**Background**

Warehouses that bring goods to pickers keep stock in free-standing racks. An operator of several such sites needs a low-profile mobile robot that drives under a rack, lifts it, carries it through aisles shared with people, and turns it to face the picker. The maker builds materials-handling machines. It has one welder and can spend at most €180,000 on tooling.

**Goals**

- Carry 600 kg at up to 2 m/s. The load's centre lies up to 1.2 m above the floor and 100 mm off the middle.
- Raise the rack's feet at least 20 mm clear of the floor within 4 s.
- Hold or turn the rack at 45°/s, without end, while the robot turns beneath it.
- Run 7.5 hours between charges.
- Stop laden from full speed within 2 m.
- Let one person exchange a dead battery in 10 minutes without lifting the robot.
- Cost at most €14,000 to make, at 400 a year.

**Constraints**

- Racks are 1.2 m square, with a flat underside 320 to 335 mm above the floor and 1,100 mm clear between the legs. The robot must turn on the spot between them.
- Own mass 172 kg, the figure used in the mezzanine's floor calculation.
- Indoor concrete with damp patches, ramps of 4 %, thresholds of 8 mm, and dips of 5 mm under any one wheel.
- Position codes are on the floor and in the middle of each rack's underside.
- Existing docks have two charging contacts 80 mm above the floor, 52 mm apart.
- Static charge must drain to the floor through less than 1 gigaohm.
- ISO 3691-4 applies. A stop button must be within reach from every side.

**Design reasoning**

**Three hundred millimetres under the rack**

The lowest rack fixes the height. I put the load face at 300 mm, which leaves 20 mm under a 320 mm rack. A 335 mm rack is met after 35 mm of travel, so a 60 mm stroke leaves its feet 25 mm up.

The legs fix the plan. A body of 950 x 650 mm over its bumpers, with bowed ends and round corners, sweeps a 996 mm circle. That leaves 52 mm to the legs on each side.

The middle must stay open for a camera that reads the rack's code. A central column would block it, so the rack turns on a slewing ring with a 340 mm bore. The upward reader stands on the part that lifts but does not turn, so no slip ring is needed.

**Keeping the drive wheels on the floor**

Two drive wheels on the cross centre line let the robot turn on the spot, and four casters carry the ends. The laden robot weighs about 770 kg. A stop at 1.6 m/s² needs 770 x 1.6 = 1,230 N, or 1.54 kN of load on each drive wheel at a friction of 0.4.

On one rigid frame, a 5 mm dip would take the load off a drive wheel. Sprung drive wheels set to 1.54 kN each would push down with 3.1 kN, but the empty robot weighs only 1.7 kN and would rise off its casters.

I therefore split the chassis at a cross hinge 50 mm ahead of the axle, and hang each caster pair on a rocker that rolls about a lengthwise pin. Six contacts then meet six freedoms, and levers alone share the load. The lift rests on the rear frame 180 mm behind the axle and on the front frame 240 mm ahead of it. By moments, the front casters take 29 % of a centred payload, the drive wheels 42 % and the rear casters 29 %. With the robot's own weight, each drive wheel carries about 1.6 kN.

Two degrees of rocker travel allow 592 x tan 2° = 20.7 mm under a drive wheel, or 290 x tan 2° = 10 mm under a caster. The price is sideways stability, because the drive wheels alone resist roll until a rocker meets its stop.

Each wheel has a 750 W servo and a 14:1 planetary reducer, good for 32 Nm. On a 165 mm wheel that is 388 N, or 776 N for the pair. A 4 % ramp takes 302 N, and rolling at an assumed 2 % takes 151 N. At 2 m/s the motor turns at 3,240 rpm, above its rated 3,000 but below its limit of 3,600. The reducer's own taper roller bearings, rated 8 kN, carry the wheel, which sees 3.1 kN if its partner unloads completely.

**Raising and turning 600 kg**

Payload and lifted parts weigh 6.3 kN. I size the lift for 7.8 kN running and 14 kN peak.

A scissor is flat, but with 300 mm arms starting 30 mm high it needs about 7.8 x 10 = 78 kN of horizontal push. Four screws avoid that, but each needs a thrust bearing and all must be kept in step. I choose two cross shafts with four 70 mm bell cranks, which push the lift frame up through near-vertical links. Tie rods turn the rear shaft with the front one, and a 31 mm crank drives them both. Each end of the stroke lies close to the crank's dead centre, so the brake holds little there and an overrun only squeezes rubber buffers.

The lift rises at most 32 mm per radian of crank. With friction, 7.8 kN needs about 295 Nm. The 400 W servo gives 1.27 x 280 x 0.9 = 320 Nm, and the gearbox is rated at 350. The peak needs 530 Nm; the drive limits the motor to 560, and the gearbox bears 630. At 14 kN evenly shared, or 7.8 kN standing 100 mm to one side, an end of the front shaft carries up to 490 Nm, which puts 114 MPa of shear in its 28 mm waist. At 14 kN the drive rod also bends the waist by about 300 MPa. Together that is √(300² + 3 x 114²) = 360, against a yield of 650 in quenched and tempered 42CrMo4. Two 25 mm guide rods in bronze bushes keep the lift frame on its axis.

A 600 kg rack, 1.2 m square, has an inertia of about 144 kg m². Reaching 45°/s in half a second takes 226 Nm. A second 400 W servo drives the ring's 150 teeth through a 40:1 gearbox and a 20-tooth pinion. It is rated for 300 Nm at the ring and turns at 2,250 rpm.

The platform is a 10 mm aluminium plate of 10 kg, where steel would weigh 30. If half the payload stood on the outer edge of each end, some 220 mm beyond the adapter ring, the plate would sag about 3.2 mm at 69 MPa, against a yield of 240. That leaves the rack's feet 21.8 mm up.

**One welder and a tooling limit**

Each frame needs bearing seats, caster domes, ribs and many pads. Fabricated frames would keep the welder busy on every robot, so both are sand castings in A356, as is the lift frame. They are heat-treated to T6 before machining. The foundry needs draft, risers and low bars that feed the floor pads. Each pair of bores across a frame is cut in one indexing fixture. The only weldment left is the lift motor's plate with its two cross bars.

The large covers are vacuum-formed ABS with routed windows. Injection tools of that size would take too much of the budget for 400 sets a year, so only small plastic parts such as the panels, lenses and wheel housings get injection moulds. Levers, the drive rod and the carrier sides are laser-cut S355, bored afterwards. The other links and the tie rods are cut from aluminium 6061-T6 to save weight: they carry up to about 4.5 kN, which puts 4,500/210 = 21 MPa in an eye, against a yield of 240. The trays and brackets are 3 mm steel sheet.

The tyres are static-dissipative polyurethane moulded over a conductive primer onto turned aluminium hubs, so charge leaves through reducer, hub and tread.

**Power, sensing and moving wires**

A 48 V, 40 Ah pack of nickel-based lithium cells, 13 in series and 8 abreast, lies across the tail. Iron phosphate cells in the same case would store only 26 Ah. Two dual servo drives run the four motors, each behind a 30 A fuse. Two safety scanners, two contact bumpers and four stop buttons feed a safety controller. The buttons sit at the nose, the tail and on both sides.

Cables between the frames cross above the wheels, close to the hinge axis. Those for the lift frame hang in a loop. Screwed anchors hold both.

**Putting it together and getting back in**

The floor reader and wheel drives go into the main frame first, then the hinged front frame, the rockers, the floor electrics and the front tray with its scanner. The lift is built on the bench and lowered in as one unit. The lift frame, ring and pinion follow, then the battery tray, rear scanner, front and rear covers, wheels and platform, and last the battery and the tail cover.

For a battery change, two screws and two plugs free the tail cover. Two thumb screws, a loose keeper and two more plugs then free the 13 kg pack, which slides out to the left without power.

**Against the brief**

- Rack height: met, 20 mm clear under the lowest rack.
- Turning between the legs: met, 996 mm.
- Feet clear: not yet shown under the highest rack. The stroke gives 25 mm and the plate's sag leaves 21.8, so tyres, joints and frames may give only 1.8 mm. That is to be worked out, and the platform made stiffer if they give more.
- Lift time: met by calculation. Less than half a crank turn takes under 2.8 s at 3,000 rpm, plus ramps.
- 600 kg: met for the lift drive, missed for the frames. They reach an estimated 130 MPa at a step, against a yield of 165. Deeper ribs must bring that to 165/1.5 = 110 MPa; where they go and how deep is to be worked out, for fatigue as well, and the frames are then to be tested. The slewing ring's load rating is still to be confirmed.
- Load height and offset: missed for off-centre racks. With a centred load the inner drive wheel lifts at about 1.2 m/s², so laden curves are held to 0.6; with the load 100 mm to one side only 0.43 remains. Lying 100 mm fore or aft, it cuts the estimated limits for stops from 2.35 ahead and 1.95 astern to about 1.6 and 1.15. A front caster would then see about 2.7 kN in a 1.6 m/s² stop, against its 2.45. Such racks need gentler curves and stops. Load cells in the pivot blocks must detect them, so that the safety controller limits speed, curves and stops; how far, power failures included, is to be worked out.
- 2 m/s: met by the drive, above the motor's rated speed. The pack falls to about 13 x 3 = 39 V as it empties. If the motor's limit of 3,600 rpm falls with it, to 3,600 x 39/48 = 2,925, only 1.8 m/s remains, so the speed on a low battery is to be tested. Off-centre racks and ramps must be taken slower, and damp patches may be too.
- Rack turning at 45°/s: met, with 226 Nm of the 300 rated.
- Stopping: to be tested. Braking at 1.6 m/s² takes 1.25 m plus response time. Down a 4 % ramp the load feels 1.99 m/s², against an estimated tipping limit of 1.95 astern, so I make ramps slow zones in the route map, with laden stops at 1.6 - 0.39 = 1.2 m/s². With the load 100 mm fore or aft they must stay below 1.15 - 0.39 = 0.76, which needs the load cells. Laden, a stop at 1.6 m/s² already needs a friction of 1,230/3,200 = 0.38, close to the 0.4 assumed. Empty, a drive wheel carries only about 330 N, and damp patches will lengthen the stop either way, so speed and scanner fields must be set by the stop measured on them.
- 7.5 hours: to be tested, and may still be missed. The 24 V controls and brakes can take up to 125 W, and laden rolling at 2 m/s takes 151 x 2 = 302. Iron phosphate cells would allow a mean draw of 160 W and leave only 35 for driving. The nickel-based pack stores 46.8 x 40 = 1,870 Wh, or 249 W for 7.5 hours, of which I count on 240. That leaves 115, or laden rolling at full speed for 115/302 = 38 % of the time, less the drives' losses. A measured duty cycle must show whether it suffices. The docks' charging voltage is to be confirmed against the pack's 54.6 V when full.
- Own mass: not settled. The parts as drawn add up to about 168 kg. With a steel platform, steel links and iron hubs they would come to 195, 23 over. Aluminium saves 19.7 kg in the platform, 3.5 in the links and tie rods and 3.4 in the hubs. The 3.7 kg left must cover the cables and what ribs and load cells add. Their mass is to be added up before release, any excess taken out of other parts, and the finished robot weighed.
- Ramps: met. A 4 % crest bends the hinge 2.7° of its 3.5°.
- Dips of 5 mm: met, as the rockers let a caster drop 10 mm and a drive wheel 20.
- Thresholds of 8 mm: missed from a standstill, and to be tested rolling. The route map has them taken rolling, at 0.3 to 0.5 m/s laden. From rest the front casters need 0.93 x 1.7 = 1.6 kN of push for the payload alone, and the drive tyres grip with 3.2 x 0.4 = 1.3. A robot stopped against a threshold must back off for a run-up, which the control has yet to be given.
- Codes: met, with one reader facing down and one up.
- Dock contacts: met, 80 mm high and 52 apart.
- Static drain and ISO 3691-4: to be tested, including the scanners' view past the rack's legs.
- Stop buttons: one on each side. Reaching them up to 280 mm under a rack's edge is to be tested.
- Battery exchange: the way out is met; the 10 minutes are to be tested.
- Cost and tooling: not costed. Both sums must be worked out before release, against €14,000 a robot and €180,000 of tooling. Formed covers, cast frames, laser-cut levers and bought gearboxes serve them.

The model that follows has neither the deeper ribs nor the load cells yet. It can't be released before both are in, nor sent onto the mezzanine above 172 kg.

design.py (build123d, millimetres) builds the pieces and their assembly, and ends with product, the parts list, where each made piece names the folder of its shop programs. Its other words: bodies: what moves as one, the first standing still; joins: how the copies of a body hold; joints: a tree, each at 0 in the pose drawn; stops: copies that meet at the end of a range; loops: pins that close a linkage; couples: gears, screws, belts and cables; rolls: how it runs on the floor; order: each copy with the way it comes from, and how far; show: about six seconds of the product at work; along: threaded on before the wire is fixed; carries: the load of its use; yearly: how many are made in a year; spec: the ratings, loads, sizes and flows of such a product; drives: what moves each axis; tools: tool points with their payload; unit: two parts of one bought reducer or screw; harnesses: wires and cables with their ends, holds and runs, cut to length. Part 1 of 5:

FILE: design.py
"""Under-rack warehouse robot for 600 kg: hinged chassis, two drive wheels, casters on rockers, crank lift and turntable. The nose points to -x."""
import functools
import math
from collections import namedtuple

from build123d import *


# ---------------------------------------------------------------- skin
HALF_L, HALF_W, BOW_R, CORNER_R = 465, 315, 700, 115
CLEARANCE, RIM_TOP, DRAFT, WALL = 20, 57, 1, 3
FRONT_DECK, REAR_DECK, RAMP = 211, 236, (-85, 120)
BEVEL_W, BEVEL_H, BEVEL_R, BROW_R = 25, 21, 14, 10
NOSE_Z, NOSE_RUN = 192, 125
HUMP_TOP, HUMP_DRAFT, HUMP_EDGE, HUMP_R, COVE_R, RAMP_COVE_R = 223, 5, 7, 12, 2.5, 3
HUMP = [(-453, 69), (-140, 219), (-100, 219)]  # corners of the scanner hump
COLLAR_TOP, COLLAR_DRAFT, COLLAR_R = 267, 2, 30
COLLAR_NOTCH = (4, 28)  # the seam is wider at the top, where the chassis hinge closes it
COLLAR = [(-301, 66), (-122, 245), (150, 245), (246, 149)]  # corners of the collar round the turntable
SEAM, TAIL_X, HAIRLINE, TAIL_LAP, FOOT_GAP = 8, 223, 0.6, 8, 1
ARCH_R, TRIM_R, TRIM_H = 89.5, 107, 4.5
ARCH_LEAD = 3  # the front half of each arch stands ahead of the axle, so that it clears the tyre with the nose down
SCANNER_X, SCANNER_W, SCANNER_H, SCANNER_HOLE = 402, 80, 95, 85
STATUS_WINDOW, DEPTH_WINDOW, WINDOW_R = (62, 177, 200), (46, 93, 126), 3.5  # width, foot, head
NOSE_LINE = (130, 163, 187, 1, 0.6)  # width, foot, head, groove width and depth
CHARGE_WINDOW, TAIL_STATUS_WINDOW, REAR_SCANNER_H = (114, 45, 98), (46, 195, 212), 80
PANEL_ANGLE, PANEL_Z, PANEL_W, PANEL_H, PANEL_R, PANEL_DEPTH, BUTTON_PITCH = 13.3, 154, 140, 57, 10, 18, 45
CUP_X, CUP_Z, CUP_D, CUP_DEPTH = -147, 155, 61, 15
BUTTON_HOLE = 22.3  # IEC 60947-5-1
MOULD_WALL, MOULD_R, FLANGE, GLUE, WINDOW_PLAY = 2, 1, 6, 0.1, 0.8
BEZEL_W, BEZEL_T = 3, 1.2
LENS_L, LENS_W = 104, 16
FRONT_LENS, REAR_LENS = (54, 125), (53, 86)  # angle round the corner, height
LIGHT_BOARD, LIGHT_HOLES, LIGHT_DEPTH, PCB = (84, 14), 72, 16, 1.6
SIDE_POST, NOSE_POST, POST_AF, SPOT_D, SPOT_DEPTH = (106, 258), (-315, 54), 13, 14, 1.1
HUMP_HOLE = (-413, 62)
TAIL_SCREW = (313, 118)  # x, z; on the flat of the side

# ---------------------------------------------------------------- platform and turntable
HEIGHT, PLATFORM, PLATFORM_T, PLATFORM_R, EDGE_BREAK = 300, (900, 560), 10, 105, 1
DEBURR = 0.4  # the chamfer on cut edges that a hand meets
OPENING_D, RING_CIRCLE, PLATFORM_CIRCLE, HEAD_HOLE, RECESS = 340, 420, 510, 20, (34, 3)
LABEL_X, LABEL = 328, (60, 88, 2)
WELL_D, WELL_RIM_D, WELL_TOP, WELL_STEP, WELL_HOLE, WELL_CIRCLE = 194, 248, 283, 269, 54, 68
ADAPTER_D, ADAPTER_T, SPIGOT_D, SPIGOT_H = 540, 12, 440, 2
RACE_D, RACE_H, INNER_CIRCLE = 389, 26, 362
MODULE, RING_TEETH, PINION_TEETH, FACE_W, BACKLASH = 3, 150, 20, 20, 0.2
TURN_RATIO, TURN_AXIS_Z, TURN_GEARBOX_L, TURN_FLANGE, TURN_PILOT, TURN_CIRCLE = 40, 189, 90, 72, 60, 80

# ---------------------------------------------------------------- wheels and frames
WHEEL_D, WHEEL_W, WHEEL_FACE, HUB_D, WHEEL_CIRCLE = 165, 48, 320, 147, 63
HUB_WEB, HUB_BORE, HUB_PILOT, WHEEL_RATIO = 16, 129, 40, 14
WHEEL_DOWEL, DOWEL_OUT, DOWEL_PLAY = (6, 20), 9, 0.2  # ISO 2338, pressed into the hub and free in the reducer's flange
SEAT_Y, SEAT_T, REDUCER_PILOT, REDUCER_CIRCLE, REDUCER_IN = 256, 16, 110, 130, 58
REDUCER_FLANGE, HOUSING_R, HOUSING_W, HOUSING_STEP, HOUSING_PITCH = 118, 88, 51, (52, 11), (130, 40)
SERVO_750, SERVO_400 = (80, 145, 70, 90, 19, 35, 5), (60, 120, 50, 70, 14, 30, 4)  # flange, length, pilot, circle, shaft, its length, screw
FLOOR_Z, PAD_Z, RIB = 30, 34, 10
LIP_INSET, LIP_TOP = 5, 63  # the lip that backs the covers' skirts
MAIN_EDGE, FRONT_EDGE, WHEEL_GAP, FLOOR_HOLE = -46, -60, 93, 60
HINGE, HINGE_LUG, HINGE_SEAT, HINGE_CIRCLE = (-50, 170), 27, 30, 42
HINGE_RANGE = (-3.5, 4.5)  # nose down over a crest, nose up at the foot of a 6 % ramp
HINGE_D, HINGE_BALL, HINGE_RACE, HINGE_WIDTHS = 20, 29, 35, (16, 12)  # spherical plain bearing GE 20, ISO 12240-1
ARM_Y, ARM_T, ARM_TOP, EARTH_X, STOP_X, STOP_D, STOP_BUSH = 231, 20, 197, -25, 25, 16, 36
CASTER, CASTER_H, CASTER_PLATE, CASTER_PITCH, CASTER_D, CASTER_TRAIL = (330, 145), 74, 88, 70, 60, 20
DOME_R, DOME_TOP, DOME_CEILING, CEILING_R, TRAY_Z, TRAY_BOSS = 75, 96, 91, 62, 102, 54
# Each pair of casters rides on a rocker that rolls about a lengthwise pin, so an uneven floor takes no load off a drive wheel.
ROCKER_Z, ROCKER_SWING, ROCKER_BEAM, ROCKER_HUB, ROCKER_PAD, ROCKER_TIP = 40, 2, (30, 28), (34, 50), 10, 201.5  # beam: depth, width; hub: diameter, length
ROCKER_D, ROCKER_BUSH, BUSH_FLANGE = 20, (23, 15), (30, 1.5)  # flanged dry bush, ISO 3547
ROCKER_PIN_L, ROCKER_PIN_AF, ROCKER_PITCH, ROCKER_PLAY, PIN_LUG_W = 92, 16, 72, 0.2, 34
SADDLE_X, SADDLE_Y, SADDLE_Z, SADDLE_WALL, SADDLE_T = (272, 398), 52, 68, 12, 8  # the roof over each rocker, between the domes

# ---------------------------------------------------------------- lift
STROKE, SHAFT_X, SHAFT_Z, SHAFT_D, JOURNAL_D = 60, (-240, 90), 120, 32, 25
LIFT_ARM, TIE_ARM, DRIVE_ANGLE, LINK, LUG_DX = 70, 63, 50, 122, 65
# The lift rises at most 32 mm a radian of the crank. With pin friction 7.8 kN takes 295 Nm and 14 kN takes 530; the motor gives 320 without end, and its drive limits it to 560.
CRANK_AT, CRANK, DRIVE_ROD, LIFT_RATIO, LIFT_GEARBOX_L = (-106, 97), 31, 117.5, 280, 140
GEARBOX_D, GEARBOX_PILOT, GEARBOX_CIRCLE, GEARBOX_SINK = 115, 80, 100, (18, 10.5)
THICK, THIN, HUB_WALL, FLOAT = 20, 15, 11, 0.5
Pivot = namedtuple("Pivot", "d thread thread_l head head_h bush eye")
LINK_PIVOT, DRIVE_PIVOT = Pivot(16, 12, 18, 24, 11, 18, 16), Pivot(20, 16, 22, 30, 14, 23, 18)  # ISO 7379 screw in an ISO 3547 bush
PRESS = 0.05  # a dry bush over its H7 seat
SIDE_Y, BELL_Y, MOTOR_PLATE_Y, CRANK_Y = 190, 151, 55, 84
# With 600 kg centred 1.2 m high all wheels stay down to 2.35 m/s2 ahead and 1.95 astern. Laden stops are ramped at 1.6, and the brakes alone give 1.4.
# Sideways they stay down to 1.2, and the rockers' stops hold to 1.75. Laden curves are kept to 0.6.
PIVOT_X, SWING_X, PIVOT_Z, SWING_Z, BLOCK_PITCH, BLOCK_FOOT = 180, -240, 58, 160, 54, 22
BARS, BAR, BAR_PITCH, CARRIER_SINK, CARRIER_TAP = [(-192, 52), (-18, 146)], (40, 25), 24, (14, 8.5), 21
GUIDE, GUIDE_D, GUIDE_Z, GUIDE_SCREWS_X, BUFFER, STOP_WASHER_T = (192, 70), 25, 190, (191, 213), (38, 6), 5
LINEAR_BUSH = (40, 50, 62, 8, 51)  # body, length, flange, its thickness, circle
BUSH_SINK = (9, 5.1)  # the screw heads lie below the flange's face, so that the lift frame lands on its buffers alone
BEARING = (25, 47, 12)  # 6005
LIFT_TOP, LIFT_T, RIB_Z, SOCKET_Z = 250, 12, 224, 230
Spline = namedtuple("Spline", "d module teeth angle clip", defaults=(None,))  # clip: groove diameter, thickness and breadth of its DIN 471 circlips
CRANK_SPLINE, PINION_SPLINE = Spline(32, 1.25, 24, 30), Spline(22, 1.25, 16, 30)  # DIN 5480, as on the bought gearboxes
BELL_SPLINE, ARM_SPLINE = Spline(32, 0.8, 38, 25, (30.3, 1.5, 3.6)), Spline(40, 0.8, 48, 25, (37.5, 1.75, 4.4))  # the cross shafts' own, cut with a gear hob
SPLINE_PLAY, FRONT_SHAFT_D, CLIP_PLAY, CLIP_LAND = 0.04, 36, 0.1, 5
RELIEF_D, RELIEF_W, RELIEF_SLOPE = 28, 12, 20  # where the hob runs out
SIDE_OUTLINE = [(-272, 102), (-217, 76), (-217, 37), (-167, 37), (-162, 96), (-146, 133), (54, 133), (54, 92), (158, 39), (202, 39), (226, 120), (226, 196), (168, 196), (148, 180), (-254, 180), (-272, 160)]
SIDE_WINDOW = [(158, 92), (196, 92), (210, 160), (158, 160)]
SIDE_FIXTURE = [(-90, 156), (100, 164), (140, 62)]  # tooling holes
LIFT_OUTLINE = [(-293, 44), (-202, 134), (-85, 203), (85, 203), (182, 134), (225, 85)]
GUIDE_WEB = [(176, 42), (198, 42), (194, 92), (170, 108), (144, 108)]
HOME_SENSOR = (-203, -54)
GUARD_D, GUARD_H, GUARD_PITCH, GUARD_EAR = 75, 30, 94, 14

# ---------------------------------------------------------------- electrics
SHEET, BEND_R = 3, 3
BRIDGE, TAIL_BRIDGE_H, BRIDGE_FOOT, BRIDGE_HOLES, SENSOR_PITCH = (76, 96, 73), 88, 26, (24, 65), 56
PLUG_HOLE, CABLE_HOLE = 40, (30, 28)  # diameter; diameter and height
GROMMET = (25, 35, 2.5)  # bore, outside and lip, in the scanner bridges' cable holes
READER, STRAP_Y = (76, 24), 62
DEPTH_X, DEPTH_Z, DEPTH_SCREW = -432, 109, (14, 119)
BATTERY_X, BATTERY_Y, BATTERY_H, BATTERY_EAR, EAR_TOP = (238, 358), (-250, 215), 120, 14, 7
CHARGE_X, CHARGE_W, CONTACT_Y, CONTACT_Z = (420, 455), 104, 26, 80
CONTACT_X, CONTACT_D, CONTACT_THREAD, CONTACT_HEAD, CONTACT_FLAT = (412, 452), 12, 12, (28, 9), 12
INTERFACE, INTERFACE_HOLES, SPACER = (90, 60), (82, 52), 8
Unit = namedtuple("Unit", "at size holes")
DRIVES = [Unit((144, y, PAD_Z), (140, 100, 26), (150, 70)) for y in (-55, 55)]  # left wheel and lift; right wheel and turntable
CONVERTER = Unit((335, -15, SADDLE_Z), (100, 70, 32), (112, 50))
CONTACTOR = Unit((160, 279, PAD_Z), (44, 40, 46), (56, 0))
FUSE = Unit((243, 279, PAD_Z), (52, 24, 30), (64, 0))
BRANCH_FUSES = Unit((194, 141, PAD_Z), (32, 66, 24), (44, 0))
PRECHARGE = Unit((315, 36, SADDLE_Z), (60, 28, 32), (72, 0))
RESISTOR = Unit((170, -144, PAD_Z), (66, 48, 26), (78, 0))
NAVIGATOR = Unit((-332, -172, TRAY_Z + SHEET), (76, 150, 26), (87, 110))
SAFETY = Unit((-332, 162, TRAY_Z + SHEET), (76, 130, 26), (87, 100))
SOUNDER = Unit((-345, -22, SADDLE_Z), (56, 56, 28), (68, 0))
FRONT_BOARD, REAR_BOARD = (-330, 0, TRAY_Z + SHEET), (190, -272, RIM_TOP)

BOW_X, CORNER_Y, CUP_BODY = BOW_R - HALF_L, HALF_W - CORNER_R, CUP_D - 2 * BEZEL_W
CORNER_X = math.sqrt((BOW_R - CORNER_R) ** 2 - CORNER_Y ** 2) - BOW_X
AXLE_Z, TRAY_TOP = WHEEL_D / 2, TRAY_Z + SHEET
SCANNER_Z = {-1: TRAY_TOP + BRIDGE[2], 1: TRAY_TOP + TAIL_BRIDGE_H}
STOP_TRAVEL = [(STOP_X - HINGE[0]) * math.radians(a) for a in HINGE_RANGE]
STOP_BORE, STOP_Z = STOP_D + STOP_TRAVEL[1] - STOP_TRAVEL[0], HINGE[1] + sum(STOP_TRAVEL) / 2
ADAPTER_Z = HEIGHT - PLATFORM_T - ADAPTER_T
GEAR_Z = ADAPTER_Z + SPIGOT_H - RACE_H
PINION_X = -MODULE * (RING_TEETH + PINION_TEETH) / 2
PILOT_TOP, LIFT_UNDER = LIFT_TOP + SPIGOT_H, LIFT_TOP - LIFT_T
WELL_Z = PILOT_TOP + FOOT_GAP
STRAP_Z = WELL_Z - READER[1]
STEP = (THICK + THIN) / 2 + FLOAT
TIE_Y, LINK_Y, LUG_Y, ROD_Y = BELL_Y + STEP, BELL_Y - STEP, BELL_Y - 2 * STEP, CRANK_Y + STEP
SWING_Y = SIDE_Y + 1.5 * THIN + FLOAT
BLOCKS = {"main": (PIVOT_X, SIDE_Y + THIN / 2 + STEP), "front": (SWING_X, SWING_Y + STEP)}
SWING = math.degrees(math.asin(STROKE / 2 / LIFT_ARM))
LUG_Z = SHAFT_Z - STROKE / 2 + math.sqrt(LINK ** 2 - (LUG_DX - LIFT_ARM * math.cos(math.radians(SWING))) ** 2)
BUSH_TOP = GUIDE_Z + LINEAR_BUSH[3]
ROD_FOOT = BUSH_TOP - LINEAR_BUSH[1] - STROKE - BUFFER[1]

SIDES, HANDS, ENDS = (-1, 1), {-1: "left", 1: "right"}, {-1: "front", 1: "rear"}
X, Y, Z = Vector(1, 0, 0), Vector(0, 1, 0), Vector(0, 0, 1)
BASE = (Align.CENTER, Align.CENTER, Align.MIN)
CUT, KEEP = Mode.SUBTRACT, Mode.INTERSECT
PITCH = {3: 0.5, 4: 0.7, 5: 0.8, 6: 1, 8: 1.25, 10: 1.5, 12: 1.75, 16: 2}

# A machined hole from its mouth inward. how: drill, tap, ream, bore, mill, or press for a clinch nut; sink: a counterbore (d, depth) or a countersink's d; broken: its mouth is deburred.
Bore = namedtuple("Bore", "at along d depth how through sink pitch broken", defaults=("drill", True, None, None, False))


def tan(degrees):
    return math.tan(math.radians(degrees))


def polar(r, degrees, about=(0, 0)):
    return about[0] + r * math.cos(math.radians(degrees)), about[1] + r * math.sin(math.radians(degrees))


def level(z):
    return Plane.XY.offset(z)


def block(xs, ys, zs, mode=Mode.ADD):
    with Locations((sum(xs) / 2, sum(ys) / 2, sum(zs) / 2)):
        Box(abs(xs[1] - xs[0]), abs(ys[1] - ys[0]), abs(zs[1] - zs[0]), mode=mode)


def rod(at, along, d, length, mode=Mode.ADD):
    with Locations(Plane(at, z_dir=along)):
        Cylinder(d / 2, length, align=BASE, mode=mode)


def rounded(plane, w, h, r, at=(0, 0)):
    with BuildSketch(plane) as s:
        with Locations(at):
            if 2 * r < min(w, h) - 0.001:
                RectangleRounded(w, h, r)
            elif w == h:
                Circle(w / 2)
            else:
                SlotOverall(max(w, h), min(w, h), rotation=90 * (h > w))
    return s.sketch


def outline(plane, points, r=0, inset=0):
    with BuildSketch(plane) as s:
        area = sum(a[0] * b[1] - a[1] * b[0] for a, b in zip(points, points[1:] + points[:1]))
        Polygon(*(points if area > 0 else points[::-1]), align=None)
        if inset:
            offset(amount=-inset, kind=Kind.INTERSECTION)
        if r:
            fillet(s.vertices(), r - inset)
    return s.sketch


def both_sides(points):
    return [(x, -y) for x, y in points] + points[::-1]


def bowed(z, inset=0, half_l=HALF_L, half_w=HALF_W, corner=CORNER_R):
    """The plan of body and platform: straight sides, bowed ends, round corners."""
    bow_x, cy = BOW_R - half_l, half_w - corner
    turn = math.degrees(math.asin(cy / (BOW_R - corner)))
    centre = polar(BOW_R - corner, turn, (-bow_x, 0))
    a, m, b = (polar(corner - inset, t, centre) for t in (turn, (turn + 90) / 2, 90))
    with BuildSketch(level(z)) as s:
        with BuildLine():
            for i in SIDES:
                ThreePointArc((i * a[0], -a[1]), (i * (half_l - inset), 0), (i * a[0], a[1]))
                Line((-b[0], i * b[1]), (b[0], i * b[1]))
                for k in SIDES:
                    ThreePointArc(*[(i * x, k * y) for x, y in (a, m, b)])
        make_face()
    return s.sketch


def lean(z):
    return (z - CLEARANCE) * tan(DRAFT)


def on_skin(centre, r, degrees, z):
    """A plane that touches the skirt: z points out, y up the wall."""
    nx, ny = polar(1, degrees)
    return Plane((*polar(r - lean(z), degrees, centre), z), x_dir=(-ny, nx, 0), z_dir=(nx, ny, tan(DRAFT)))


def on_end(end, side, z=PANEL_Z):
    return on_skin((-end * BOW_X, 0), BOW_R, 90 - 90 * end + end * side * PANEL_ANGLE, z)


def on_corner(end, side):
    angle, z = REAR_LENS if end > 0 else FRONT_LENS
    return on_skin((end * CORNER_X, side * CORNER_Y), CORNER_R, 90 - 90 * end + end * side * angle, z)


def on_side(side, x, z):
    return on_skin((x, 0), HALF_W, 90 * side, z)


def shoulder(deck, w):
    """The skirt and its bevel, w under the surface, as (inset, z) from the foot up."""
    z0, slope = deck - BEVEL_H, BEVEL_W / BEVEL_H
    shift = w * math.hypot(1, slope)
    knee = z0 - (shift - w) / (slope - tan(DRAFT))
    return [(w, CLEARANCE), (lean(knee) + w, knee), (lean(z0) + shift + (BEVEL_H - w) * slope, deck - w)]


def bevelled(deck, w):
    with BuildPart() as p:
        loft([bowed(z, inset) for inset, z in shoulder(deck, w)], ruled=True)
        fillet(p.edges().filter_by(Plane.XY).filter_by_position(Axis.Z, RIM_TOP, deck + 1), BEVEL_R - w)
    return p.part


def waist(deck, w, x):
    with BuildSketch(Plane.YZ.offset(x)) as s:
        Polygon(*[(k * (HALF_W - inset), z) for k in SIDES for inset, z in shoulder(deck, w)[::k]], align=None)
        fillet(s.vertices().filter_by_position(Axis.Y, RIM_TOP, deck + 1), BEVEL_R - w)
    return s.sketch


def stretch(xs):
    return Solid.make_box(xs[1] - xs[0], 2 * HALF_L, HEIGHT, Plane((xs[0], -HALF_L, 0)))


def coved(deck, raised, r):
    """A deck with what stands on it, blended in at the foot."""
    with BuildPart() as p:
        add(deck)
        ends = deck.bounding_box()
        for solid in raised:
            add(solid)
            fillet(p.edges(Select.NEW).filter_by_position(Axis.X, ends.min.X + 1, ends.max.X - 1), r)
    return p.part


@functools.cache
def skin(w=0, top=COLLAR_TOP + 20):
    """The body under the platform as one solid, w under its outer surface."""
    with BuildPart() as nose:
        add(bevelled(FRONT_DECK, w))
        brow, fall = BOW_R - lean(NOSE_Z) - NOSE_RUN, (FRONT_DECK - NOSE_Z) / NOSE_RUN
        with BuildSketch(Plane.XZ):
            Polygon((BOW_X - brow - 200, FRONT_DECK - w - 200 * fall), (BOW_X - brow + 50, FRONT_DECK - w + 50 * fall), (BOW_X - brow - 200, top), align=None)
        revolve(axis=Axis((BOW_X, 0, 0), Z), mode=CUT)
        slope = nose.faces().filter_by(GeomType.CONE).filter_by(lambda f: f.normal_at().Z > 0.98)
        fillet(slope.edges().filter_by_position(Axis.Z, 0, FRONT_DECK - w - 0.01), BROW_R - w)
    with BuildPart() as hump:
        foot = NOSE_Z - 12
        loft([outline(level(z), both_sides(HUMP), HUMP_R, w - (HUMP_TOP - z) * tan(HUMP_DRAFT)) for z in (foot, HUMP_TOP - w)], ruled=True)
        fillet(hump.edges().group_by(Axis.Z)[-1], HUMP_EDGE - w)
    with BuildPart() as collar:
        add(hump.part)
        loft([outline(level(z), both_sides(COLLAR), COLLAR_R, w - (COLLAR_TOP - z) * tan(COLLAR_DRAFT)) for z in (foot, top)], ruled=True)
        fillet(collar.edges(Select.NEW).filter_by_position(Axis.Z, foot + 5, top), COVE_R + w)
    with BuildPart() as ramp:
        loft([waist(FRONT_DECK, w, RAMP[0]), waist(REAR_DECK, w, RAMP[1])], ruled=True)
    with BuildPart() as body:
        add(coved(nose.part, [hump.part, collar.part], COVE_R + w) & stretch((-HALF_L - 1, RAMP[0])))
        add(coved(ramp.part, [collar.part & stretch(RAMP)], RAMP_COVE_R + w))
        add(coved(bevelled(REAR_DECK, w), [collar.part], COVE_R + w) & stretch((RAMP[1], HALF_L + 1)))
    return body.part


def broken_d(bore):
    return (bore.sink[0] if bore.sink else bore.d) + 2 * DEBURR


def machine(bores):
    tools = []
    for b in bores:
        mouth = Plane(b.at, z_dir=b.along)
        tools.append(Solid.make_cylinder(b.d / 2, b.depth + 1 + b.through, mouth.offset(-1)))
        if b.how == "tap" and not b.through:
            tools.append(Solid.make_cylinder((b.d - PITCH[b.d]) / 2, b.depth + 2 * PITCH[b.d], mouth))
        if b.how == "ream" and not b.through:
            tools.append(Solid.make_cone(b.d / 2 - 0.1, 0.05, 0.3 * (b.d - 0.3), mouth.offset(b.depth)))
        if isinstance(b.sink, tuple):
            tools.append(Solid.make_cylinder(b.sink[0] / 2, b.sink[1] + 2, mouth.offset(-2)))
        elif b.sink:
            tools.append(Solid.make_cone(b.sink / 2, 1, b.sink / 2 - 1, mouth))
        if b.broken:
            tools.append(Solid.make_cone(broken_d(b) / 2, broken_d(b) / 2 - 1, 1, mouth))
    add(tools, mode=CUT)


def far_mouth(bore):
    return bore._replace(at=tuple(bore.along * bore.depth + bore.at), along=-bore.along)


def circle_of(d, count, first=0, about=(0, 0)):
    return [polar(d / 2, first + 360 * k / count, about) for k in range(count)]


def grid(dx, dy, about=(0, 0)):
    return sorted({(about[0] + i * dx / 2, about[1] + k * dy / 2) for i in SIDES for k in SIDES})


def turned(points, mode=Mode.ADD):
    revolve(outline(Plane.XZ, points), Axis.Z, mode=mode)


def drafted(points, z0, z1, r, mode=Mode.ADD):
    """A cast prism that narrows from z0 to z1."""
    loft([outline(level(z), points, r, abs(z - z0) * tan(1.2 * DRAFT)) for z in (z0, z1)], ruled=True, mode=mode)


def rectangle(xs, ys):
    return [(xs[0], ys[0]), (xs[1], ys[0]), (xs[1], ys[1]), (xs[0], ys[1])]


def boss(at, d, z0, z1, draft=2 * DRAFT, mode=Mode.ADD):
    with Locations(Plane((*at, z0), z_dir=Z * (z1 - z0))):
        Cone(d / 2, d / 2 - abs(z1 - z0) * tan(draft), abs(z1 - z0), align=BASE, mode=mode)


def lever(plane, hub, r, eyes, blend=0):
    """A hub of radius r with a tapered arm to each eye (x, y, radius)."""
    with BuildSketch(plane) as s:
        for *eye, small in eyes:
            heading = math.degrees(math.atan2(eye[1] - hub[1], eye[0] - hub[0]))
            open_by = math.degrees(math.acos((r - small) / math.dist(hub, eye)))
            a, b = ([polar(q, heading + k * open_by, c) for k in SIDES] for q, c in ((r, hub), (small, eye)))
            with BuildLine():
                ThreePointArc(a[1], polar(-r, heading, hub), a[0])
                Line(a[0], b[0])
                ThreePointArc(b[0], polar(small, heading, eye), b[1])
                Line(b[1], a[1])
            make_face()
        if blend:
            fillet(s.vertices().sort_by_distance((r, r, 0))[0], blend)
    return s.sketch


def keyway(d, width, depth, zs, mode=CUT):
    block((0, d / 2 + depth), (-width / 2, width / 2), zs, mode)


def teeth(plane, count, thinner=0, module=MODULE, angle=20, between=None, first=0):
    """Involute teeth with one on +x, which first = 1 leaves out; between: the root and tip radii, if not a gear's."""
    pitch_r = module * count / 2
    base, (root, tip) = pitch_r * math.cos(math.radians(angle)), between or (pitch_r - 1.25 * module, pitch_r + module)

    def half(r):
        roll = math.acos(min(base / r, 1))
        return math.degrees((math.pi * module / 2 - thinner) / (2 * pitch_r) + tan(angle) - math.radians(angle) - math.tan(roll) + roll)

    start = max(base, root)
    radii = [start + (tip - start) * t for t in (0, 0.45, 1)]
    edges = []
    for k in range(first, count):
        at, following = 360 * k / count, 360 * (k + 1 if k + 1 < count else first) / count
        for s in SIDES:
            edges.append(Edge.make_three_point_arc(*[polar(r, at + s * half(r)) for r in radii]))
            if root < base:
                edges.append(Edge.make_line(polar(root, at + s * half(base)), polar(base, at + s * half(base))))
        edges.append(Edge.make_line(polar(tip, at - half(tip)), polar(tip, at + half(tip))))
        edges.append(Edge.make_line(polar(root, at + half(start)), polar(root, following - half(start))))
    return plane * Face(Wire(edges))


def spline_sizes(size):
    """The shaft's root and tip diameters, the hub's bore, and the profile shift in modules."""
    m = size.module
    if size.clip:
        return size.d - 4.5 * m, size.d - 0.04, size.d - 4 * m, 0
    return size.d - 2.2 * m, size.d - 0.2 * m, size.d - 2 * m, (size.d / m - size.teeth - 1.1) / 2


def spline(plane, size, hub=False):
    """The section of a hub's bore, or of a shaft. The cross shafts lack one tooth, where their levers have a block tooth: they go on one way only."""
    root, tip, _, shift = spline_sizes(size)
    thinner = (0 if hub else SPLINE_PLAY) - 2 * shift * size.module * tan(size.angle)
    return teeth(plane, size.teeth, thinner, size.module, size.angle, (root / 2, tip / 2 + size.module / 10), int(bool(size.clip)))


def hob(size, z0, z1):
    extrude(rounded(level(z0), 2 * size.d, 2 * size.d, size.d) - spline(level(z0), size), z1 - z0, Z, mode=CUT)


def folded(plane, points):
    """The section of a bent sheet whose middle runs through the points."""
    with BuildSketch(plane) as s:
        with BuildLine():
            FilletPolyline(*points, radius=BEND_R + SHEET / 2)
        trace(line_width=SHEET)
    return s.sketch


# ---------------------------------------------------------------- covers
def deck_z(x):
    return FRONT_DECK + (REAR_DECK - FRONT_DECK) * min(max((x - RAMP[0]) / (RAMP[1] - RAMP[0]), 0), 1)


def levelled(plane):
    return Plane(plane.origin, plane.x_dir, plane.x_dir.cross(Z))


def end_window(end, size, depth):
    width, z0, z1 = size
    return Plane((end * (HALF_L - lean(z0)), 0, (z0 + z1) / 2), end * Y, end * X), width, z1 - z0, WINDOW_R, depth


def panel_windows(end):
    size = (LENS_W + WINDOW_PLAY, LENS_L + WINDOW_PLAY)[::-end]
    return [w for s in SIDES for w in ((levelled(on_end(end, s)), PANEL_W + WINDOW_PLAY, PANEL_H + WINDOW_PLAY, PANEL_R, 9), (levelled(on_corner(end, s)), *size, LENS_W, 19 if end > 0 else 6))]


# Routed windows: plane, width, height, corner radius, depth.
FRONT_WINDOWS = [(Plane((-SCANNER_X, 0, HUMP_TOP), X, Z), SCANNER_HOLE, SCANNER_HOLE, WINDOW_R, 4), end_window(-1, STATUS_WINDOW, 12), end_window(-1, DEPTH_WINDOW, 5),
                 *panel_windows(-1), *[(levelled(on_side(s, CUP_X, CUP_Z)), CUP_BODY + WINDOW_PLAY, CUP_BODY + WINDOW_PLAY, CUP_D, 5) for s in SIDES]]
TAIL_WINDOWS = [(Plane((SCANNER_X, 0, REAR_DECK), X, Z), SCANNER_HOLE, SCANNER_HOLE, WINDOW_R, 14), end_window(1, CHARGE_WINDOW, 8), end_window(1, TAIL_STATUS_WINDOW, 8), *panel_windows(1)]
ARCHES = {end: [(Plane((x, s * HALF_W, AXLE_Z), -s * X, s * Y), 2 * ARCH_R, 2 * ARCH_R, ARCH_R, 7) for s in SIDES] for end, x in ((-1, -ARCH_LEAD), (1, 0))}
FRONT_COVER_SCREWS = [Bore((x, s * y, z), -Z, 5.5, WALL, sink=(SPOT_D, SPOT_DEPTH)) for x, y, z in ((-SIDE_POST[0], SIDE_POST[1], FRONT_DECK), (*NOSE_POST, HUMP_TOP)) for s in SIDES]
HUMP_HOLES = [Bore((HUMP_HOLE[0], s * HUMP_HOLE[1], HUMP_TOP), -Z, 4, WALL) for s in SIDES]
REAR_COVER_SCREWS = [Bore((SIDE_POST[0], s * SIDE_POST[1], deck_z(SIDE_POST[0])), -Z, 5.5, WALL + 1, sink=(SPOT_D, SPOT_DEPTH)) for s in SIDES]
TAIL_COVER_SCREWS = [Bore((TAIL_SCREW[0], s * (HALF_W - lean(TAIL_SCREW[1])), TAIL_SCREW[1]), -s * Y, 5.5, WALL, sink=(SPOT_D, SPOT_DEPTH)) for s in SIDES]


def tail_seam(gap):
    """The tail cover's front edge in plan: across the deck and round the collar."""
    x, y = COLLAR[-1]
    edge = [(TAIL_X + gap, HALF_W + 10), (TAIL_X + gap, x + y - TAIL_X + 1.5 * TAIL_LAP), (x + TAIL_LAP + gap, y + TAIL_LAP / 2)]
    return edge + [(x, -y) for x, y in edge[::-1]]


@functools.cache
def shell():
    return skin() - skin(WALL)


def cover_plan(x, gap):
    """The plan of a cover from x to the tail seam."""
    return outline(level(COLLAR_TOP), [(x, HALF_W + 10), *tail_seam(gap), (x, -HALF_W - 10)], 8)


def cover(plan, windows, bores):
    with BuildPart() as p:
        add(shell())
        extrude(plan, RIM_TOP + FOOT_GAP - COLLAR_TOP, mode=KEEP)
        for plane, w, h, r, depth in windows:
            extrude(rounded(plane.offset(2), w, h, r), -depth - 2, mode=CUT)
        machine(bores)
    return p.part


def make_front_cover():
    width, z0, z1, groove, depth = NOSE_LINE
    with BuildPart() as line:
        block((-HALF_L, 10 - HALF_L), (-(width + groove) / 2, (width + groove) / 2), (z0 - groove / 2, z1))
        block((-HALF_L, 10 - HALF_L), (-(width - groove) / 2, (width - groove) / 2), (z0 + groove / 2, z1), CUT)
        boss((BOW_X, 0), 2 * (BOW_R - depth), CLEARANCE, HUMP_TOP, DRAFT, CUT)
    with BuildPart() as p:
        add(cover(outline(level(COLLAR_TOP), rectangle((-HALF_L, -SEAM / 2), (-HALF_W, HALF_W))), FRONT_WINDOWS + ARCHES[-1], FRONT_COVER_SCREWS + HUMP_HOLES))
        add(line.part, mode=CUT)
        block((-SEAM / 2 - COLLAR_NOTCH[0], 0), (-HALF_W, HALF_W), (COLLAR_TOP - COLLAR_NOTCH[1], HEIGHT), CUT)
    return p.part


def make_rear_cover():
    return cover(cover_plan(SEAM / 2, 0), ARCHES[1], REAR_COVER_SCREWS)


def make_tail_cover():
    return cover(cover_plan(HALF_L, HAIRLINE), TAIL_WINDOWS, TAIL_COVER_SCREWS)


def behind(r, depth):
    """All that lies deeper than depth under a skirt of plan radius r (0: flat), in the frame of a piece set into it."""
    if not r:
        return Solid.make_box(300, 300, 100, Plane((-150, -150, -100 - depth)))
    return Solid.make_cylinder(r - depth, 300, Plane((0, -150, -r), -Z, Y))


def tapered(w, h, r, z0, z1, mode=Mode.ADD):
    """A moulded prism that is w by h at z0 and narrows toward z1."""
    less = abs(z1 - z0) * tan(DRAFT)
    loft([rounded(level(z0), w, h, r), rounded(level(z1), w - 2 * less, h - 2 * less, r - less)], ruled=True, mode=mode)


def cup_form(w, h, r, depth, inset):
    """A cup as a solid, inset under its outer faces, with its walls rounded into its floor."""
    with BuildPart() as p:
        tapered(w - 2 * inset, h - 2 * inset, r - inset, 2, inset - MOULD_WALL - depth)
        fillet(p.faces().sort_by(Axis.Z)[0].edges(), MOULD_R + MOULD_WALL - inset)
    return p.part


def pocket(w, h, r, depth, skirt, buttons):
    """A cup that goes into a window of the skirt from outside: its bezel passes a blow on a button to the cover, and the glue only keeps it there."""
    with BuildPart() as p:
        tapered(w + 2 * BEZEL_W, h + 2 * BEZEL_W, r + BEZEL_W, -6, 2)
        add(behind(skirt, -GLUE / 2), mode=CUT)
        add(cup_form(w, h, r, depth, 0))
        add(behind(skirt, -BEZEL_T), mode=KEEP)
        add(cup_form(w, h, r, depth, MOULD_WALL), mode=CUT)
        for x in buttons:
            rod((x, 0, 0), -Z, BUTTON_HOLE, 2 * depth, CUT)
    return p.part


def make_button_panel():
    return pocket(PANEL_W, PANEL_H, PANEL_R, PANEL_DEPTH, BOW_R - lean(PANEL_Z), (-BUTTON_PITCH, 0, BUTTON_PITCH))


def make_stop_cup():
    return pocket(CUP_BODY, CUP_BODY, CUP_BODY, CUP_DEPTH, 0, (0,))


def lens_room(w, h, skirt):
    with BuildPart() as p:
        tapered(w - 2 * MOULD_WALL, h - 2 * MOULD_WALL, LENS_W, -24, 2)
        add(behind(skirt, MOULD_WALL - 0.5), mode=KEEP)
    return p.part


def lens(w, h, skirt):
    with BuildPart() as flange:
        extrude(rounded(Plane.XY, w + 2 * FLANGE, h + 2 * FLANGE, 2 * LENS_W), -30)
        add(behind(skirt, WALL + GLUE), mode=KEEP)
    with BuildPart() as p:
        tapered(w, h, LENS_W, -24, 2)
        add(flange.part)
        add([behind(skirt, WALL + GLUE + MOULD_WALL), lens_room(w, h, skirt)], mode=CUT)
        for at in grid(LIGHT_HOLES * (w > h), LIGHT_HOLES * (h > w)):  # bosses for the light board
            boss(at, 6.2, 2, -LIGHT_DEPTH, DRAFT)
            boss(at, 2.4, -LIGHT_DEPTH, -7.5 if w > h else -2, 0.6 * DRAFT, CUT)
        add(behind(skirt, -0.5), mode=KEEP)
    return p.part


def make_front_lens():
    return lens(LENS_W, LENS_L, CORNER_R - lean(FRONT_LENS[1]))


def make_rear_lens():
    return lens(LENS_L, LENS_W, CORNER_R - lean(REAR_LENS[1]))


def arch_trim(hand):
    with BuildPart() as p:
        with BuildSketch(Plane.XZ) as s:
            Polygon((ARCH_R, 0), (TRIM_R, 0), (TRIM_R - 0.2, 1.2), (ARCH_R + 11, 2), (ARCH_R + 5, TRIM_H), (ARCH_R + 0.3, TRIM_H), align=None)
            fillet(s.vertices().group_by(Axis.Y)[-1], 2)
            fillet(s.vertices().sort_by_distance((ARCH_R + 11, 2, 0))[0], 12)
        revolve(axis=Axis.Z)
        foot = CLEARANCE + 1 - AXLE_Z
        drafted(rectangle((hand * SEAM / 2, hand * 2 * TRIM_R), (foot, 2 * TRIM_R)), 0, 2 * TRIM_H, 0, KEEP)
    return p.part


def make_right_hand_trim():
    return arch_trim(1)


def make_left_hand_trim():
    with BuildPart() as p:
        mirror(arch_trim(1), Plane.YZ)
    return p.part


POSTS = {"front": FRONT_DECK - WALL - PAD_Z, "nose": HUMP_TOP - WALL - TRAY_TOP, "rear": deck_z(SIDE_POST[0]) - WALL - PAD_Z}
RAMP_ANGLE = math.degrees(math.atan2(REAR_DECK - FRONT_DECK, RAMP[1] - RAMP[0]))


def post_holes(length):
    return [Bore((0, 0, 0), Z, 5, 14, "tap", False), Bore((0, 0, length), -Z, 5, 14, "tap", False)]


def post(length, mitre=0):
    with BuildPart() as p:
        with BuildSketch():
            RegularPolygon(POST_AF / 2, 6, major_radius=False)
        extrude(amount=length + 5)
        split(bisect_by=Plane((0, 0, length), z_dir=(-tan(mitre), 0, 1)), keep=Keep.BOTTOM)
        machine(post_holes(length))
    return p.part


def make_front_post():
    return post(POSTS["front"])


def make_nose_post():
    return post(POSTS["nose"])


def make_rear_post():
    return post(POSTS["rear"], RAMP_ANGLE)


# ---------------------------------------------------------------- platform and turntable
PLATFORM_HOLES = [*[Bore((*at, PLATFORM_T), -Z, HEAD_HOLE, PLATFORM_T, broken=True) for at in circle_of(RING_CIRCLE, 8)],
                  *[Bore((*at, PLATFORM_T), -Z, *RECESS, "mill", False, broken=True) for at in circle_of(PLATFORM_CIRCLE, 4)]]
PLATFORM_SCREWS = [Bore((*at, PLATFORM_T - RECESS[1] * (k % 2 == 0)), -Z, 9, PLATFORM_T - RECESS[1] * (k % 2 == 0), sink=18) for k, at in enumerate(circle_of(PLATFORM_CIRCLE, 8))]


def platform_plan():
    return bowed(0, 0, PLATFORM[0] / 2, PLATFORM[1] / 2, PLATFORM_R)


def make_platform():
    with BuildPart() as p:
        extrude(platform_plan(), PLATFORM_T)
        rod((0, 0, 0), Z, OPENING_D, PLATFORM_T, CUT)
        chamfer(p.edges().filter_by(Plane.XY), EDGE_BREAK)
        extrude(rounded(level(PLATFORM_T), *LABEL[:2], WINDOW_R, (LABEL_X, 0)), -LABEL[2], mode=CUT)
        chamfer(p.edges(Select.LAST).group_by(Axis.Z)[-1], DEBURR)
        machine(PLATFORM_HOLES + PLATFORM_SCREWS)
    return p.part


ADAPTER_HOLES = [*[Bore((*at, SPIGOT_H), Z, 9, ADAPTER_T - SPIGOT_H) for at in circle_of(RING_CIRCLE, 8)], *[Bore((*at, 0), Z, 8, ADAPTER_T, "tap") for at in circle_of(PLATFORM_CIRCLE, 8)]]


def make_adapter_ring():
    with BuildPart() as p:
        turned([(OPENING_D / 2, SPIGOT_H), (SPIGOT_D / 2, SPIGOT_H), (SPIGOT_D / 2, 0), (ADAPTER_D / 2, 0), (ADAPTER_D / 2, ADAPTER_T), (OPENING_D / 2, ADAPTER_T)])
        bore, _, rim = p.edges().filter_by(GeomType.CIRCLE).group_by(SortBy.RADIUS)
        chamfer(bore + rim, DEBURR)
        machine(ADAPTER_HOLES)
    return p.part


WELL_SCREWS = [Bore((*at, WALL), -Z, 3.4, WALL) for at in circle_of(WELL_CIRCLE, 4, 45)]
WELL_EDGE = OPENING_D / 2 - 1.5


def well_form(w, foot=0):
    """The camera well as a solid of revolution, w under its upper surface."""
    floor, top, step = (z - WELL_Z - w for z in (WELL_Z + WALL, WELL_TOP, WELL_STEP))
    inner, outer, slope = WELL_D / 2 + w, WELL_RIM_D / 2 - w, tan(4)
    corners = [((inner - (top - floor) * slope, floor), 2 + w), ((inner, top), 4 - w), ((outer, top), 4 - w), ((outer + (top - step) * slope, step), 2 + w), ((WELL_EDGE - w - step * slope, step), 4 - w)]
    with BuildPart() as p:
        with BuildSketch(Plane.XZ) as s:
            Polygon((0, foot), (WELL_EDGE - w - foot * slope, foot), *[c for c, _ in corners[::-1]], (0, floor), align=None)
            for corner, r in corners:
                fillet(s.vertices().sort_by_distance((*corner, 0))[0], r)
        revolve(axis=Axis.Z)
    return p.part


def make_camera_well():
    with BuildPart() as p:
        add(well_form(0))
        add(well_form(WALL, -10), mode=CUT)
        rod((0, 0, 0), Z, WELL_HOLE, WALL, CUT)
        machine(WELL_SCREWS)
    return p.part


PINION_W, PINION_BORE, PINION_RECESS, END_WASHER = FACE_W + 2, spline_sizes(PINION_SPLINE)[2], (30, 7), (9, 28, 3)


def make_pinion():
    with BuildPart() as p:
        extrude(teeth(Plane.XY, PINION_TEETH, BACKLASH), PINION_W, Z)
        machine([Bore((0, 0, PINION_W), -Z, PINION_BORE, PINION_W, sink=PINION_RECESS)])
        extrude(spline(Plane.XY, PINION_SPLINE, hub=True), PINION_W, Z, mode=CUT)
    return p.part


def guard_hood(w):
    with BuildPart() as p:
        boss((0, 0), GUARD_D - 2 * w, 0, GUARD_H - w, DRAFT)
        fillet(p.edges().group_by(Axis.Z)[-1], 3 - w)
    return p.part


def ring_room():
    """What the ring's teeth and the adapter ring sweep, with clearance, in the frame of the guard."""
    tips, rim, under = MODULE * (RING_TEETH + 4) / 2, ADAPTER_D / 2 + 2, ADAPTER_Z - LIFT_TOP - 2
    with BuildPart() as p:
        revolve(outline(Plane((-PINION_X, 0, 0), X, -Y), [(0, 0), (tips, 0), (tips + 1, under), (rim, under), (rim + 0.5, GUARD_H + 1), (0, GUARD_H + 1)]), Axis((-PINION_X, 0, 0), Z))
    return p.part


def make_pinion_guard():
    with BuildPart() as p:
        tapered(GUARD_EAR, GUARD_PITCH + GUARD_EAR, 4, 0, MOULD_WALL)
        add(guard_hood(0))
        add([guard_hood(MOULD_WALL), ring_room()], mode=CUT)
        for at in grid(0, GUARD_PITCH):
            boss(at, 4.5, 0, MOULD_WALL, -DRAFT, CUT)
    return p.part


# ---------------------------------------------------------------- wheels
HUB_HOLES = [*[Bore((*at, 0), -Z, 9, HUB_WEB, sink=(14, 9), broken=True) for at in circle_of(WHEEL_CIRCLE, 6)],
             *[Bore((*at, 0), -Z, WHEEL_DOWEL[0], HUB_WEB, "ream", broken=True) for at in circle_of(WHEEL_CIRCLE, 2, 30)]]
DOWEL_MOUTHS = [far_mouth(b) for b in HUB_HOLES[6:]]
HUB_MARK = Bore((0, -WHEEL_CIRCLE / 2, 0), -Z, 3, HUB_WEB, broken=True)  # the wheel's turns are counted by it in calibration
HUB_INSIDE = [(HUB_BORE / 2 + 1, -WHEEL_W), (HUB_BORE / 2, 1 - WHEEL_W), (HUB_BORE / 2, -HUB_WEB - 2), (HUB_BORE / 2 - 2, -HUB_WEB), (HUB_PILOT / 2 + 0.5, -HUB_WEB), (HUB_PILOT / 2, 0.5 - HUB_WEB), (HUB_PILOT / 2, 5 - HUB_WEB)]


def make_wheel_hub():
    with BuildPart() as p:
        turned([(0, 0), (HUB_D / 2, 0), (HUB_D / 2, -WHEEL_W), *HUB_INSIDE, (0, HUB_INSIDE[-1][1])])
        machine(HUB_HOLES + [HUB_MARK])
        machine(DOWEL_MOUTHS)
    return p.part


def make_tyre():  # a static-dissipative polyurethane on a conductive primer, which earths the robot through hub and reducer
    with BuildPart() as p:
        turned(rectangle((HUB_D / 2, WHEEL_D / 2), (-WHEEL_W, 0)))
        fillet(p.edges().filter_by(GeomType.CIRCLE).group_by(SortBy.RADIUS)[-1], 2)
    return p.part


HOUSING_FOOT, HOUSING_HOLES = FLOOR_Z + 2 - AXLE_Z, grid(*HOUSING_PITCH)


def housing_form(w, top=HOUSING_W):
    """The wheel housing as a solid, w inside its back and its drum. The back steps out over the hinge pin's head."""
    y, rise = HOUSING_STEP[0] - w, HOUSING_STEP[1]
    with BuildPart() as p:
        with BuildSketch(Plane.XZ):
            Polygon((0, w), *[(HOUSING_R - w + z * tan(DRAFT), z) for z in (w, top)], (0, top), align=None)
        revolve(axis=Axis.Z, revolution_arc=180)
        extrude(p.faces().filter_by(Plane.XZ), WHEEL_D, -Y)
        extrude(outline(Plane.YZ, [(y, w), (y + rise / 4, w + rise), (WHEEL_D, w + rise), (WHEEL_D, w)]), WHEEL_D, both=True, mode=CUT)
        corner = MOULD_R + MOULD_WALL - w
        for knee, r in (((0, y, w), corner + 1), ((0, y + rise / 4, w + rise), MOULD_R + w + 1)):
            fillet(p.edges().filter_by(Axis.X).sort_by_distance(knee)[0], r)
        fillet(p.edges().filter_by(lambda e: e.bounding_box().max.Z < top - 1) - p.edges().filter_by(Axis.X), corner)
    return p.part

def housing_foot():
    """What is cut off the housing's legs, so that they clear the floor and the rims of both frames."""
    rim, inner = LIP_TOP + 5 - AXLE_Z, HALF_W - RIB - 3 - SEAT_Y
    with BuildPart() as p:
        extrude(outline(Plane.YZ, [(HOUSING_FOOT, 0), (HOUSING_FOOT + inner * tan(4), inner), (rim, inner), (rim + 2, HOUSING_W + 1), (-2 * WHEEL_D, HOUSING_W + 1), (-2 * WHEEL_D, 0)]), WHEEL_D, both=True)
    return p.part


def make_wheel_housing():  # keeps what the tyre throws out of the electrics
    half = REDUCER_FLANGE / 2 + 1
    with BuildPart() as p:
        add(housing_form(0))
        add([housing_form(MOULD_WALL), housing_foot()], mode=CUT)
        drafted(rectangle((-half, half), (-WHEEL_D, half)), HOUSING_STEP[1] + 2 * MOULD_WALL, 0, 13, CUT)
        for at in HOUSING_HOLES:
            boss(at, 4.5, 0, MOULD_WALL, -DRAFT, CUT)
    return p.part


# ---------------------------------------------------------------- caster rockers
ROCKER_SEAT, ROCKER_STOCK = CASTER_H - ROCKER_Z, 2
ROCKER_TOP, ROCKER_STEP = ROCKER_SEAT + ROCKER_PAD, CASTER[1] - CASTER_PLATE / 2 - 1
ROCKER_NECK = [(76, -ROCKER_BEAM[0] / 2), (104, ROCKER_TOP + ROCKER_STOCK), (73, ROCKER_TOP + ROCKER_STOCK), (65, ROCKER_BEAM[0] / 2)]
ROCKER_WING = [(78, 0), (104, CASTER_PLATE / 2), (186, CASTER_PLATE / 2), (214, 0)]
ROCKER_BORE = Bore((0, 0, ROCKER_HUB[1] / 2), -Z, ROCKER_BUSH[0], ROCKER_HUB[1], "ream", sink=ROCKER_BUSH[0] + 1)
CASTER_TAPS = [Bore((x, ROCKER_SEAT, z), Y, 8, ROCKER_PAD, "tap") for s in SIDES for x, z in grid(CASTER_PITCH, CASTER_PITCH, (s * CASTER[1], 0))]
JOURNAL_L = ROCKER_HUB[1] + 2 * BUSH_FLANGE[1]
ROCKER_PIN_D = ROCKER_D - 0.06
ROCKER_PIN_HOLES = [Bore((0, -ROCKER_PIN_AF / 2, s * ROCKER_PITCH / 2), Y, 6.6, ROCKER_PIN_AF) for s in SIDES]


def rocker_casting(stock=0):
    """A drop-centre beam along x with a pad over each caster, parted square to its pin; stock: on the ends of the hub."""
    with BuildPart() as wing:
        for s in SIDES:
            drafted(rectangle((0, ROCKER_TIP), (ROCKER_SEAT - ROCKER_STOCK - 1, ROCKER_TOP + ROCKER_STOCK + 1)), 0, s * CASTER_PLATE / 2, 0)
        extrude(outline(Plane.XZ, ROCKER_WING + [(x, -z) for x, z in ROCKER_WING[2:0:-1]], 8), DOME_TOP, both=True, mode=KEEP)
        mirror(about=Plane.YZ)
    with BuildPart() as p:
        for s in SIDES:
            drafted(ROCKER_NECK + [(-x, y) for x, y in ROCKER_NECK[::-1]], 0, s * ROCKER_BEAM[1] / 2, 6)
            boss((0, 0), ROCKER_HUB[0], 0, s * (ROCKER_HUB[1] / 2 + stock), 1.2 * DRAFT)
        flanks = p.edges().filter_by(lambda e: math.isclose(abs(e.center().Z), ROCKER_BEAM[1] / 2))
        fillet(flanks.filter_by_position(Axis.X, -ROCKER_HUB[0] / 2, ROCKER_HUB[0] / 2), 5)
        add(wing.part)
    return p.part


def make_caster_rocker():
    """The tips of its pads meet the domes' ceilings at the ends of its swing."""
    with BuildPart() as p:
        add(rocker_casting())
        block((-HALF_W, HALF_W), (ROCKER_TOP, DOME_TOP), (-DOME_R, DOME_R), CUT)
        for s in SIDES:
            block((s * ROCKER_STEP, s * HALF_W), (0, ROCKER_SEAT), (-DOME_R, DOME_R), CUT)
        machine([ROCKER_BORE, *CASTER_TAPS])
        machine([far_mouth(ROCKER_BORE)])
    return p.part


def make_rocker_pin():
    """Its squared ends lie in slots of the frame, and the load presses them onto their seats."""
    with BuildPart() as p:
        rod((0, 0, -ROCKER_PIN_L / 2), Z, ROCKER_PIN_D, ROCKER_PIN_L)
        Box(ROCKER_PIN_AF, ROCKER_PIN_AF, ROCKER_PIN_L, mode=KEEP)
        rod((0, 0, -JOURNAL_L / 2), Z, ROCKER_PIN_D, JOURNAL_L)
        machine(ROCKER_PIN_HOLES)
    return p.part


# ---------------------------------------------------------------- frames
def unit_holes(unit):
    return grid(*unit.holes, unit.at)


def casters(end):
    return [(end * CASTER[0], s * CASTER[1]) for s in SIDES]


def tray_bosses(end):
    return [(x, y + k * TRAY_BOSS) for x, y in casters(end) for k in SIDES]


def block_holes(name):
    x, y = BLOCKS[name]
    return [at for s in SIDES for at in grid(BLOCK_PITCH, 0, (x, s * y))]


def block_pads(end):
    x, y = BLOCKS["main" if end > 0 else "front"]
    return grid(0, 2 * y, (x, 0))


def bridge_holes(x):
    return grid(2 * BRIDGE_HOLES[0], 2 * BRIDGE_HOLES[1], (x, 0))


BUMPER_X, BUMPER_TAB, BUMPER_CAP, BUMPER_Z, BUMPER = 262, 26, 10, 27, (10, 12)
LEAD_X, LEAD_Z, LEAD_D, LEAD_WELL = 305, 29, 6, (14, 18, 5)
FLOOR_UNITS = [*DRIVES, CONVERTER, CONTACTOR, FUSE, BRANCH_FUSES, PRECHARGE, RESISTOR]
SADDLE_UNITS = {1: [CONVERTER, PRECHARGE], -1: [SOUNDER]}
SADDLE_JOIN = {1: CASTER[1], -1: CASTER[1] + DOME_R - 2}  # half the length on which saddle and domes are filled in to the cross rib
TUNNEL_X, TUNNEL_TOP = (SADDLE_X[0] + SADDLE_WALL, SADDLE_X[1] - SADDLE_WALL), SADDLE_Z - SADDLE_T
LUG_GAP, PIN_SLOT = (JOURNAL_L + 2 * ROCKER_PLAY, 2 * PIN_LUG_W, 10), (ROCKER_PIN_L + 14, ROCKER_PIN_AF + ROCKER_PLAY, 6.5)  # along the pin, across it, corner
PIN_SEAT_Z, SLOT_STEP = ROCKER_Z + ROCKER_PIN_AF / 2, 5  # a step round the slot's mouth leaves room for a driver
LUG_CUTS = [(LUG_GAP, CLEARANCE, TUNNEL_TOP), (PIN_SLOT, CLEARANCE + SLOT_STEP, PIN_SEAT_Z),
            ((PIN_SLOT[0] + 2 * SLOT_STEP, PIN_SLOT[1] + 2 * SLOT_STEP, PIN_SLOT[2] + SLOT_STEP), CLEARANCE, CLEARANCE + SLOT_STEP)]  # outline, from, to
SMALL_PADS = {1: [(at, 4) for u in FLOOR_UNITS if u not in SADDLE_UNITS[1] for at in unit_holes(u)] + [(at, 5) for at in bridge_holes(0)], -1: []}
CROSS_RIBS = {1: [(54, SEAT_Y - RIB), (264, SEAT_Y - RIB)], -1: [(-288, HALF_W - RIB / 2)]}  # x, half length
SIDE_WALLS = {1: ((60, 406), SEAT_Y - SEAT_T + RIB / 2), -1: ((-142, FRONT_EDGE), ARM_Y - ARM_T / 2)}  # the main frame's long ribs and the feet of the front frame's arms: from and to, y
FEED_BAR = (14, 3)  # width, height
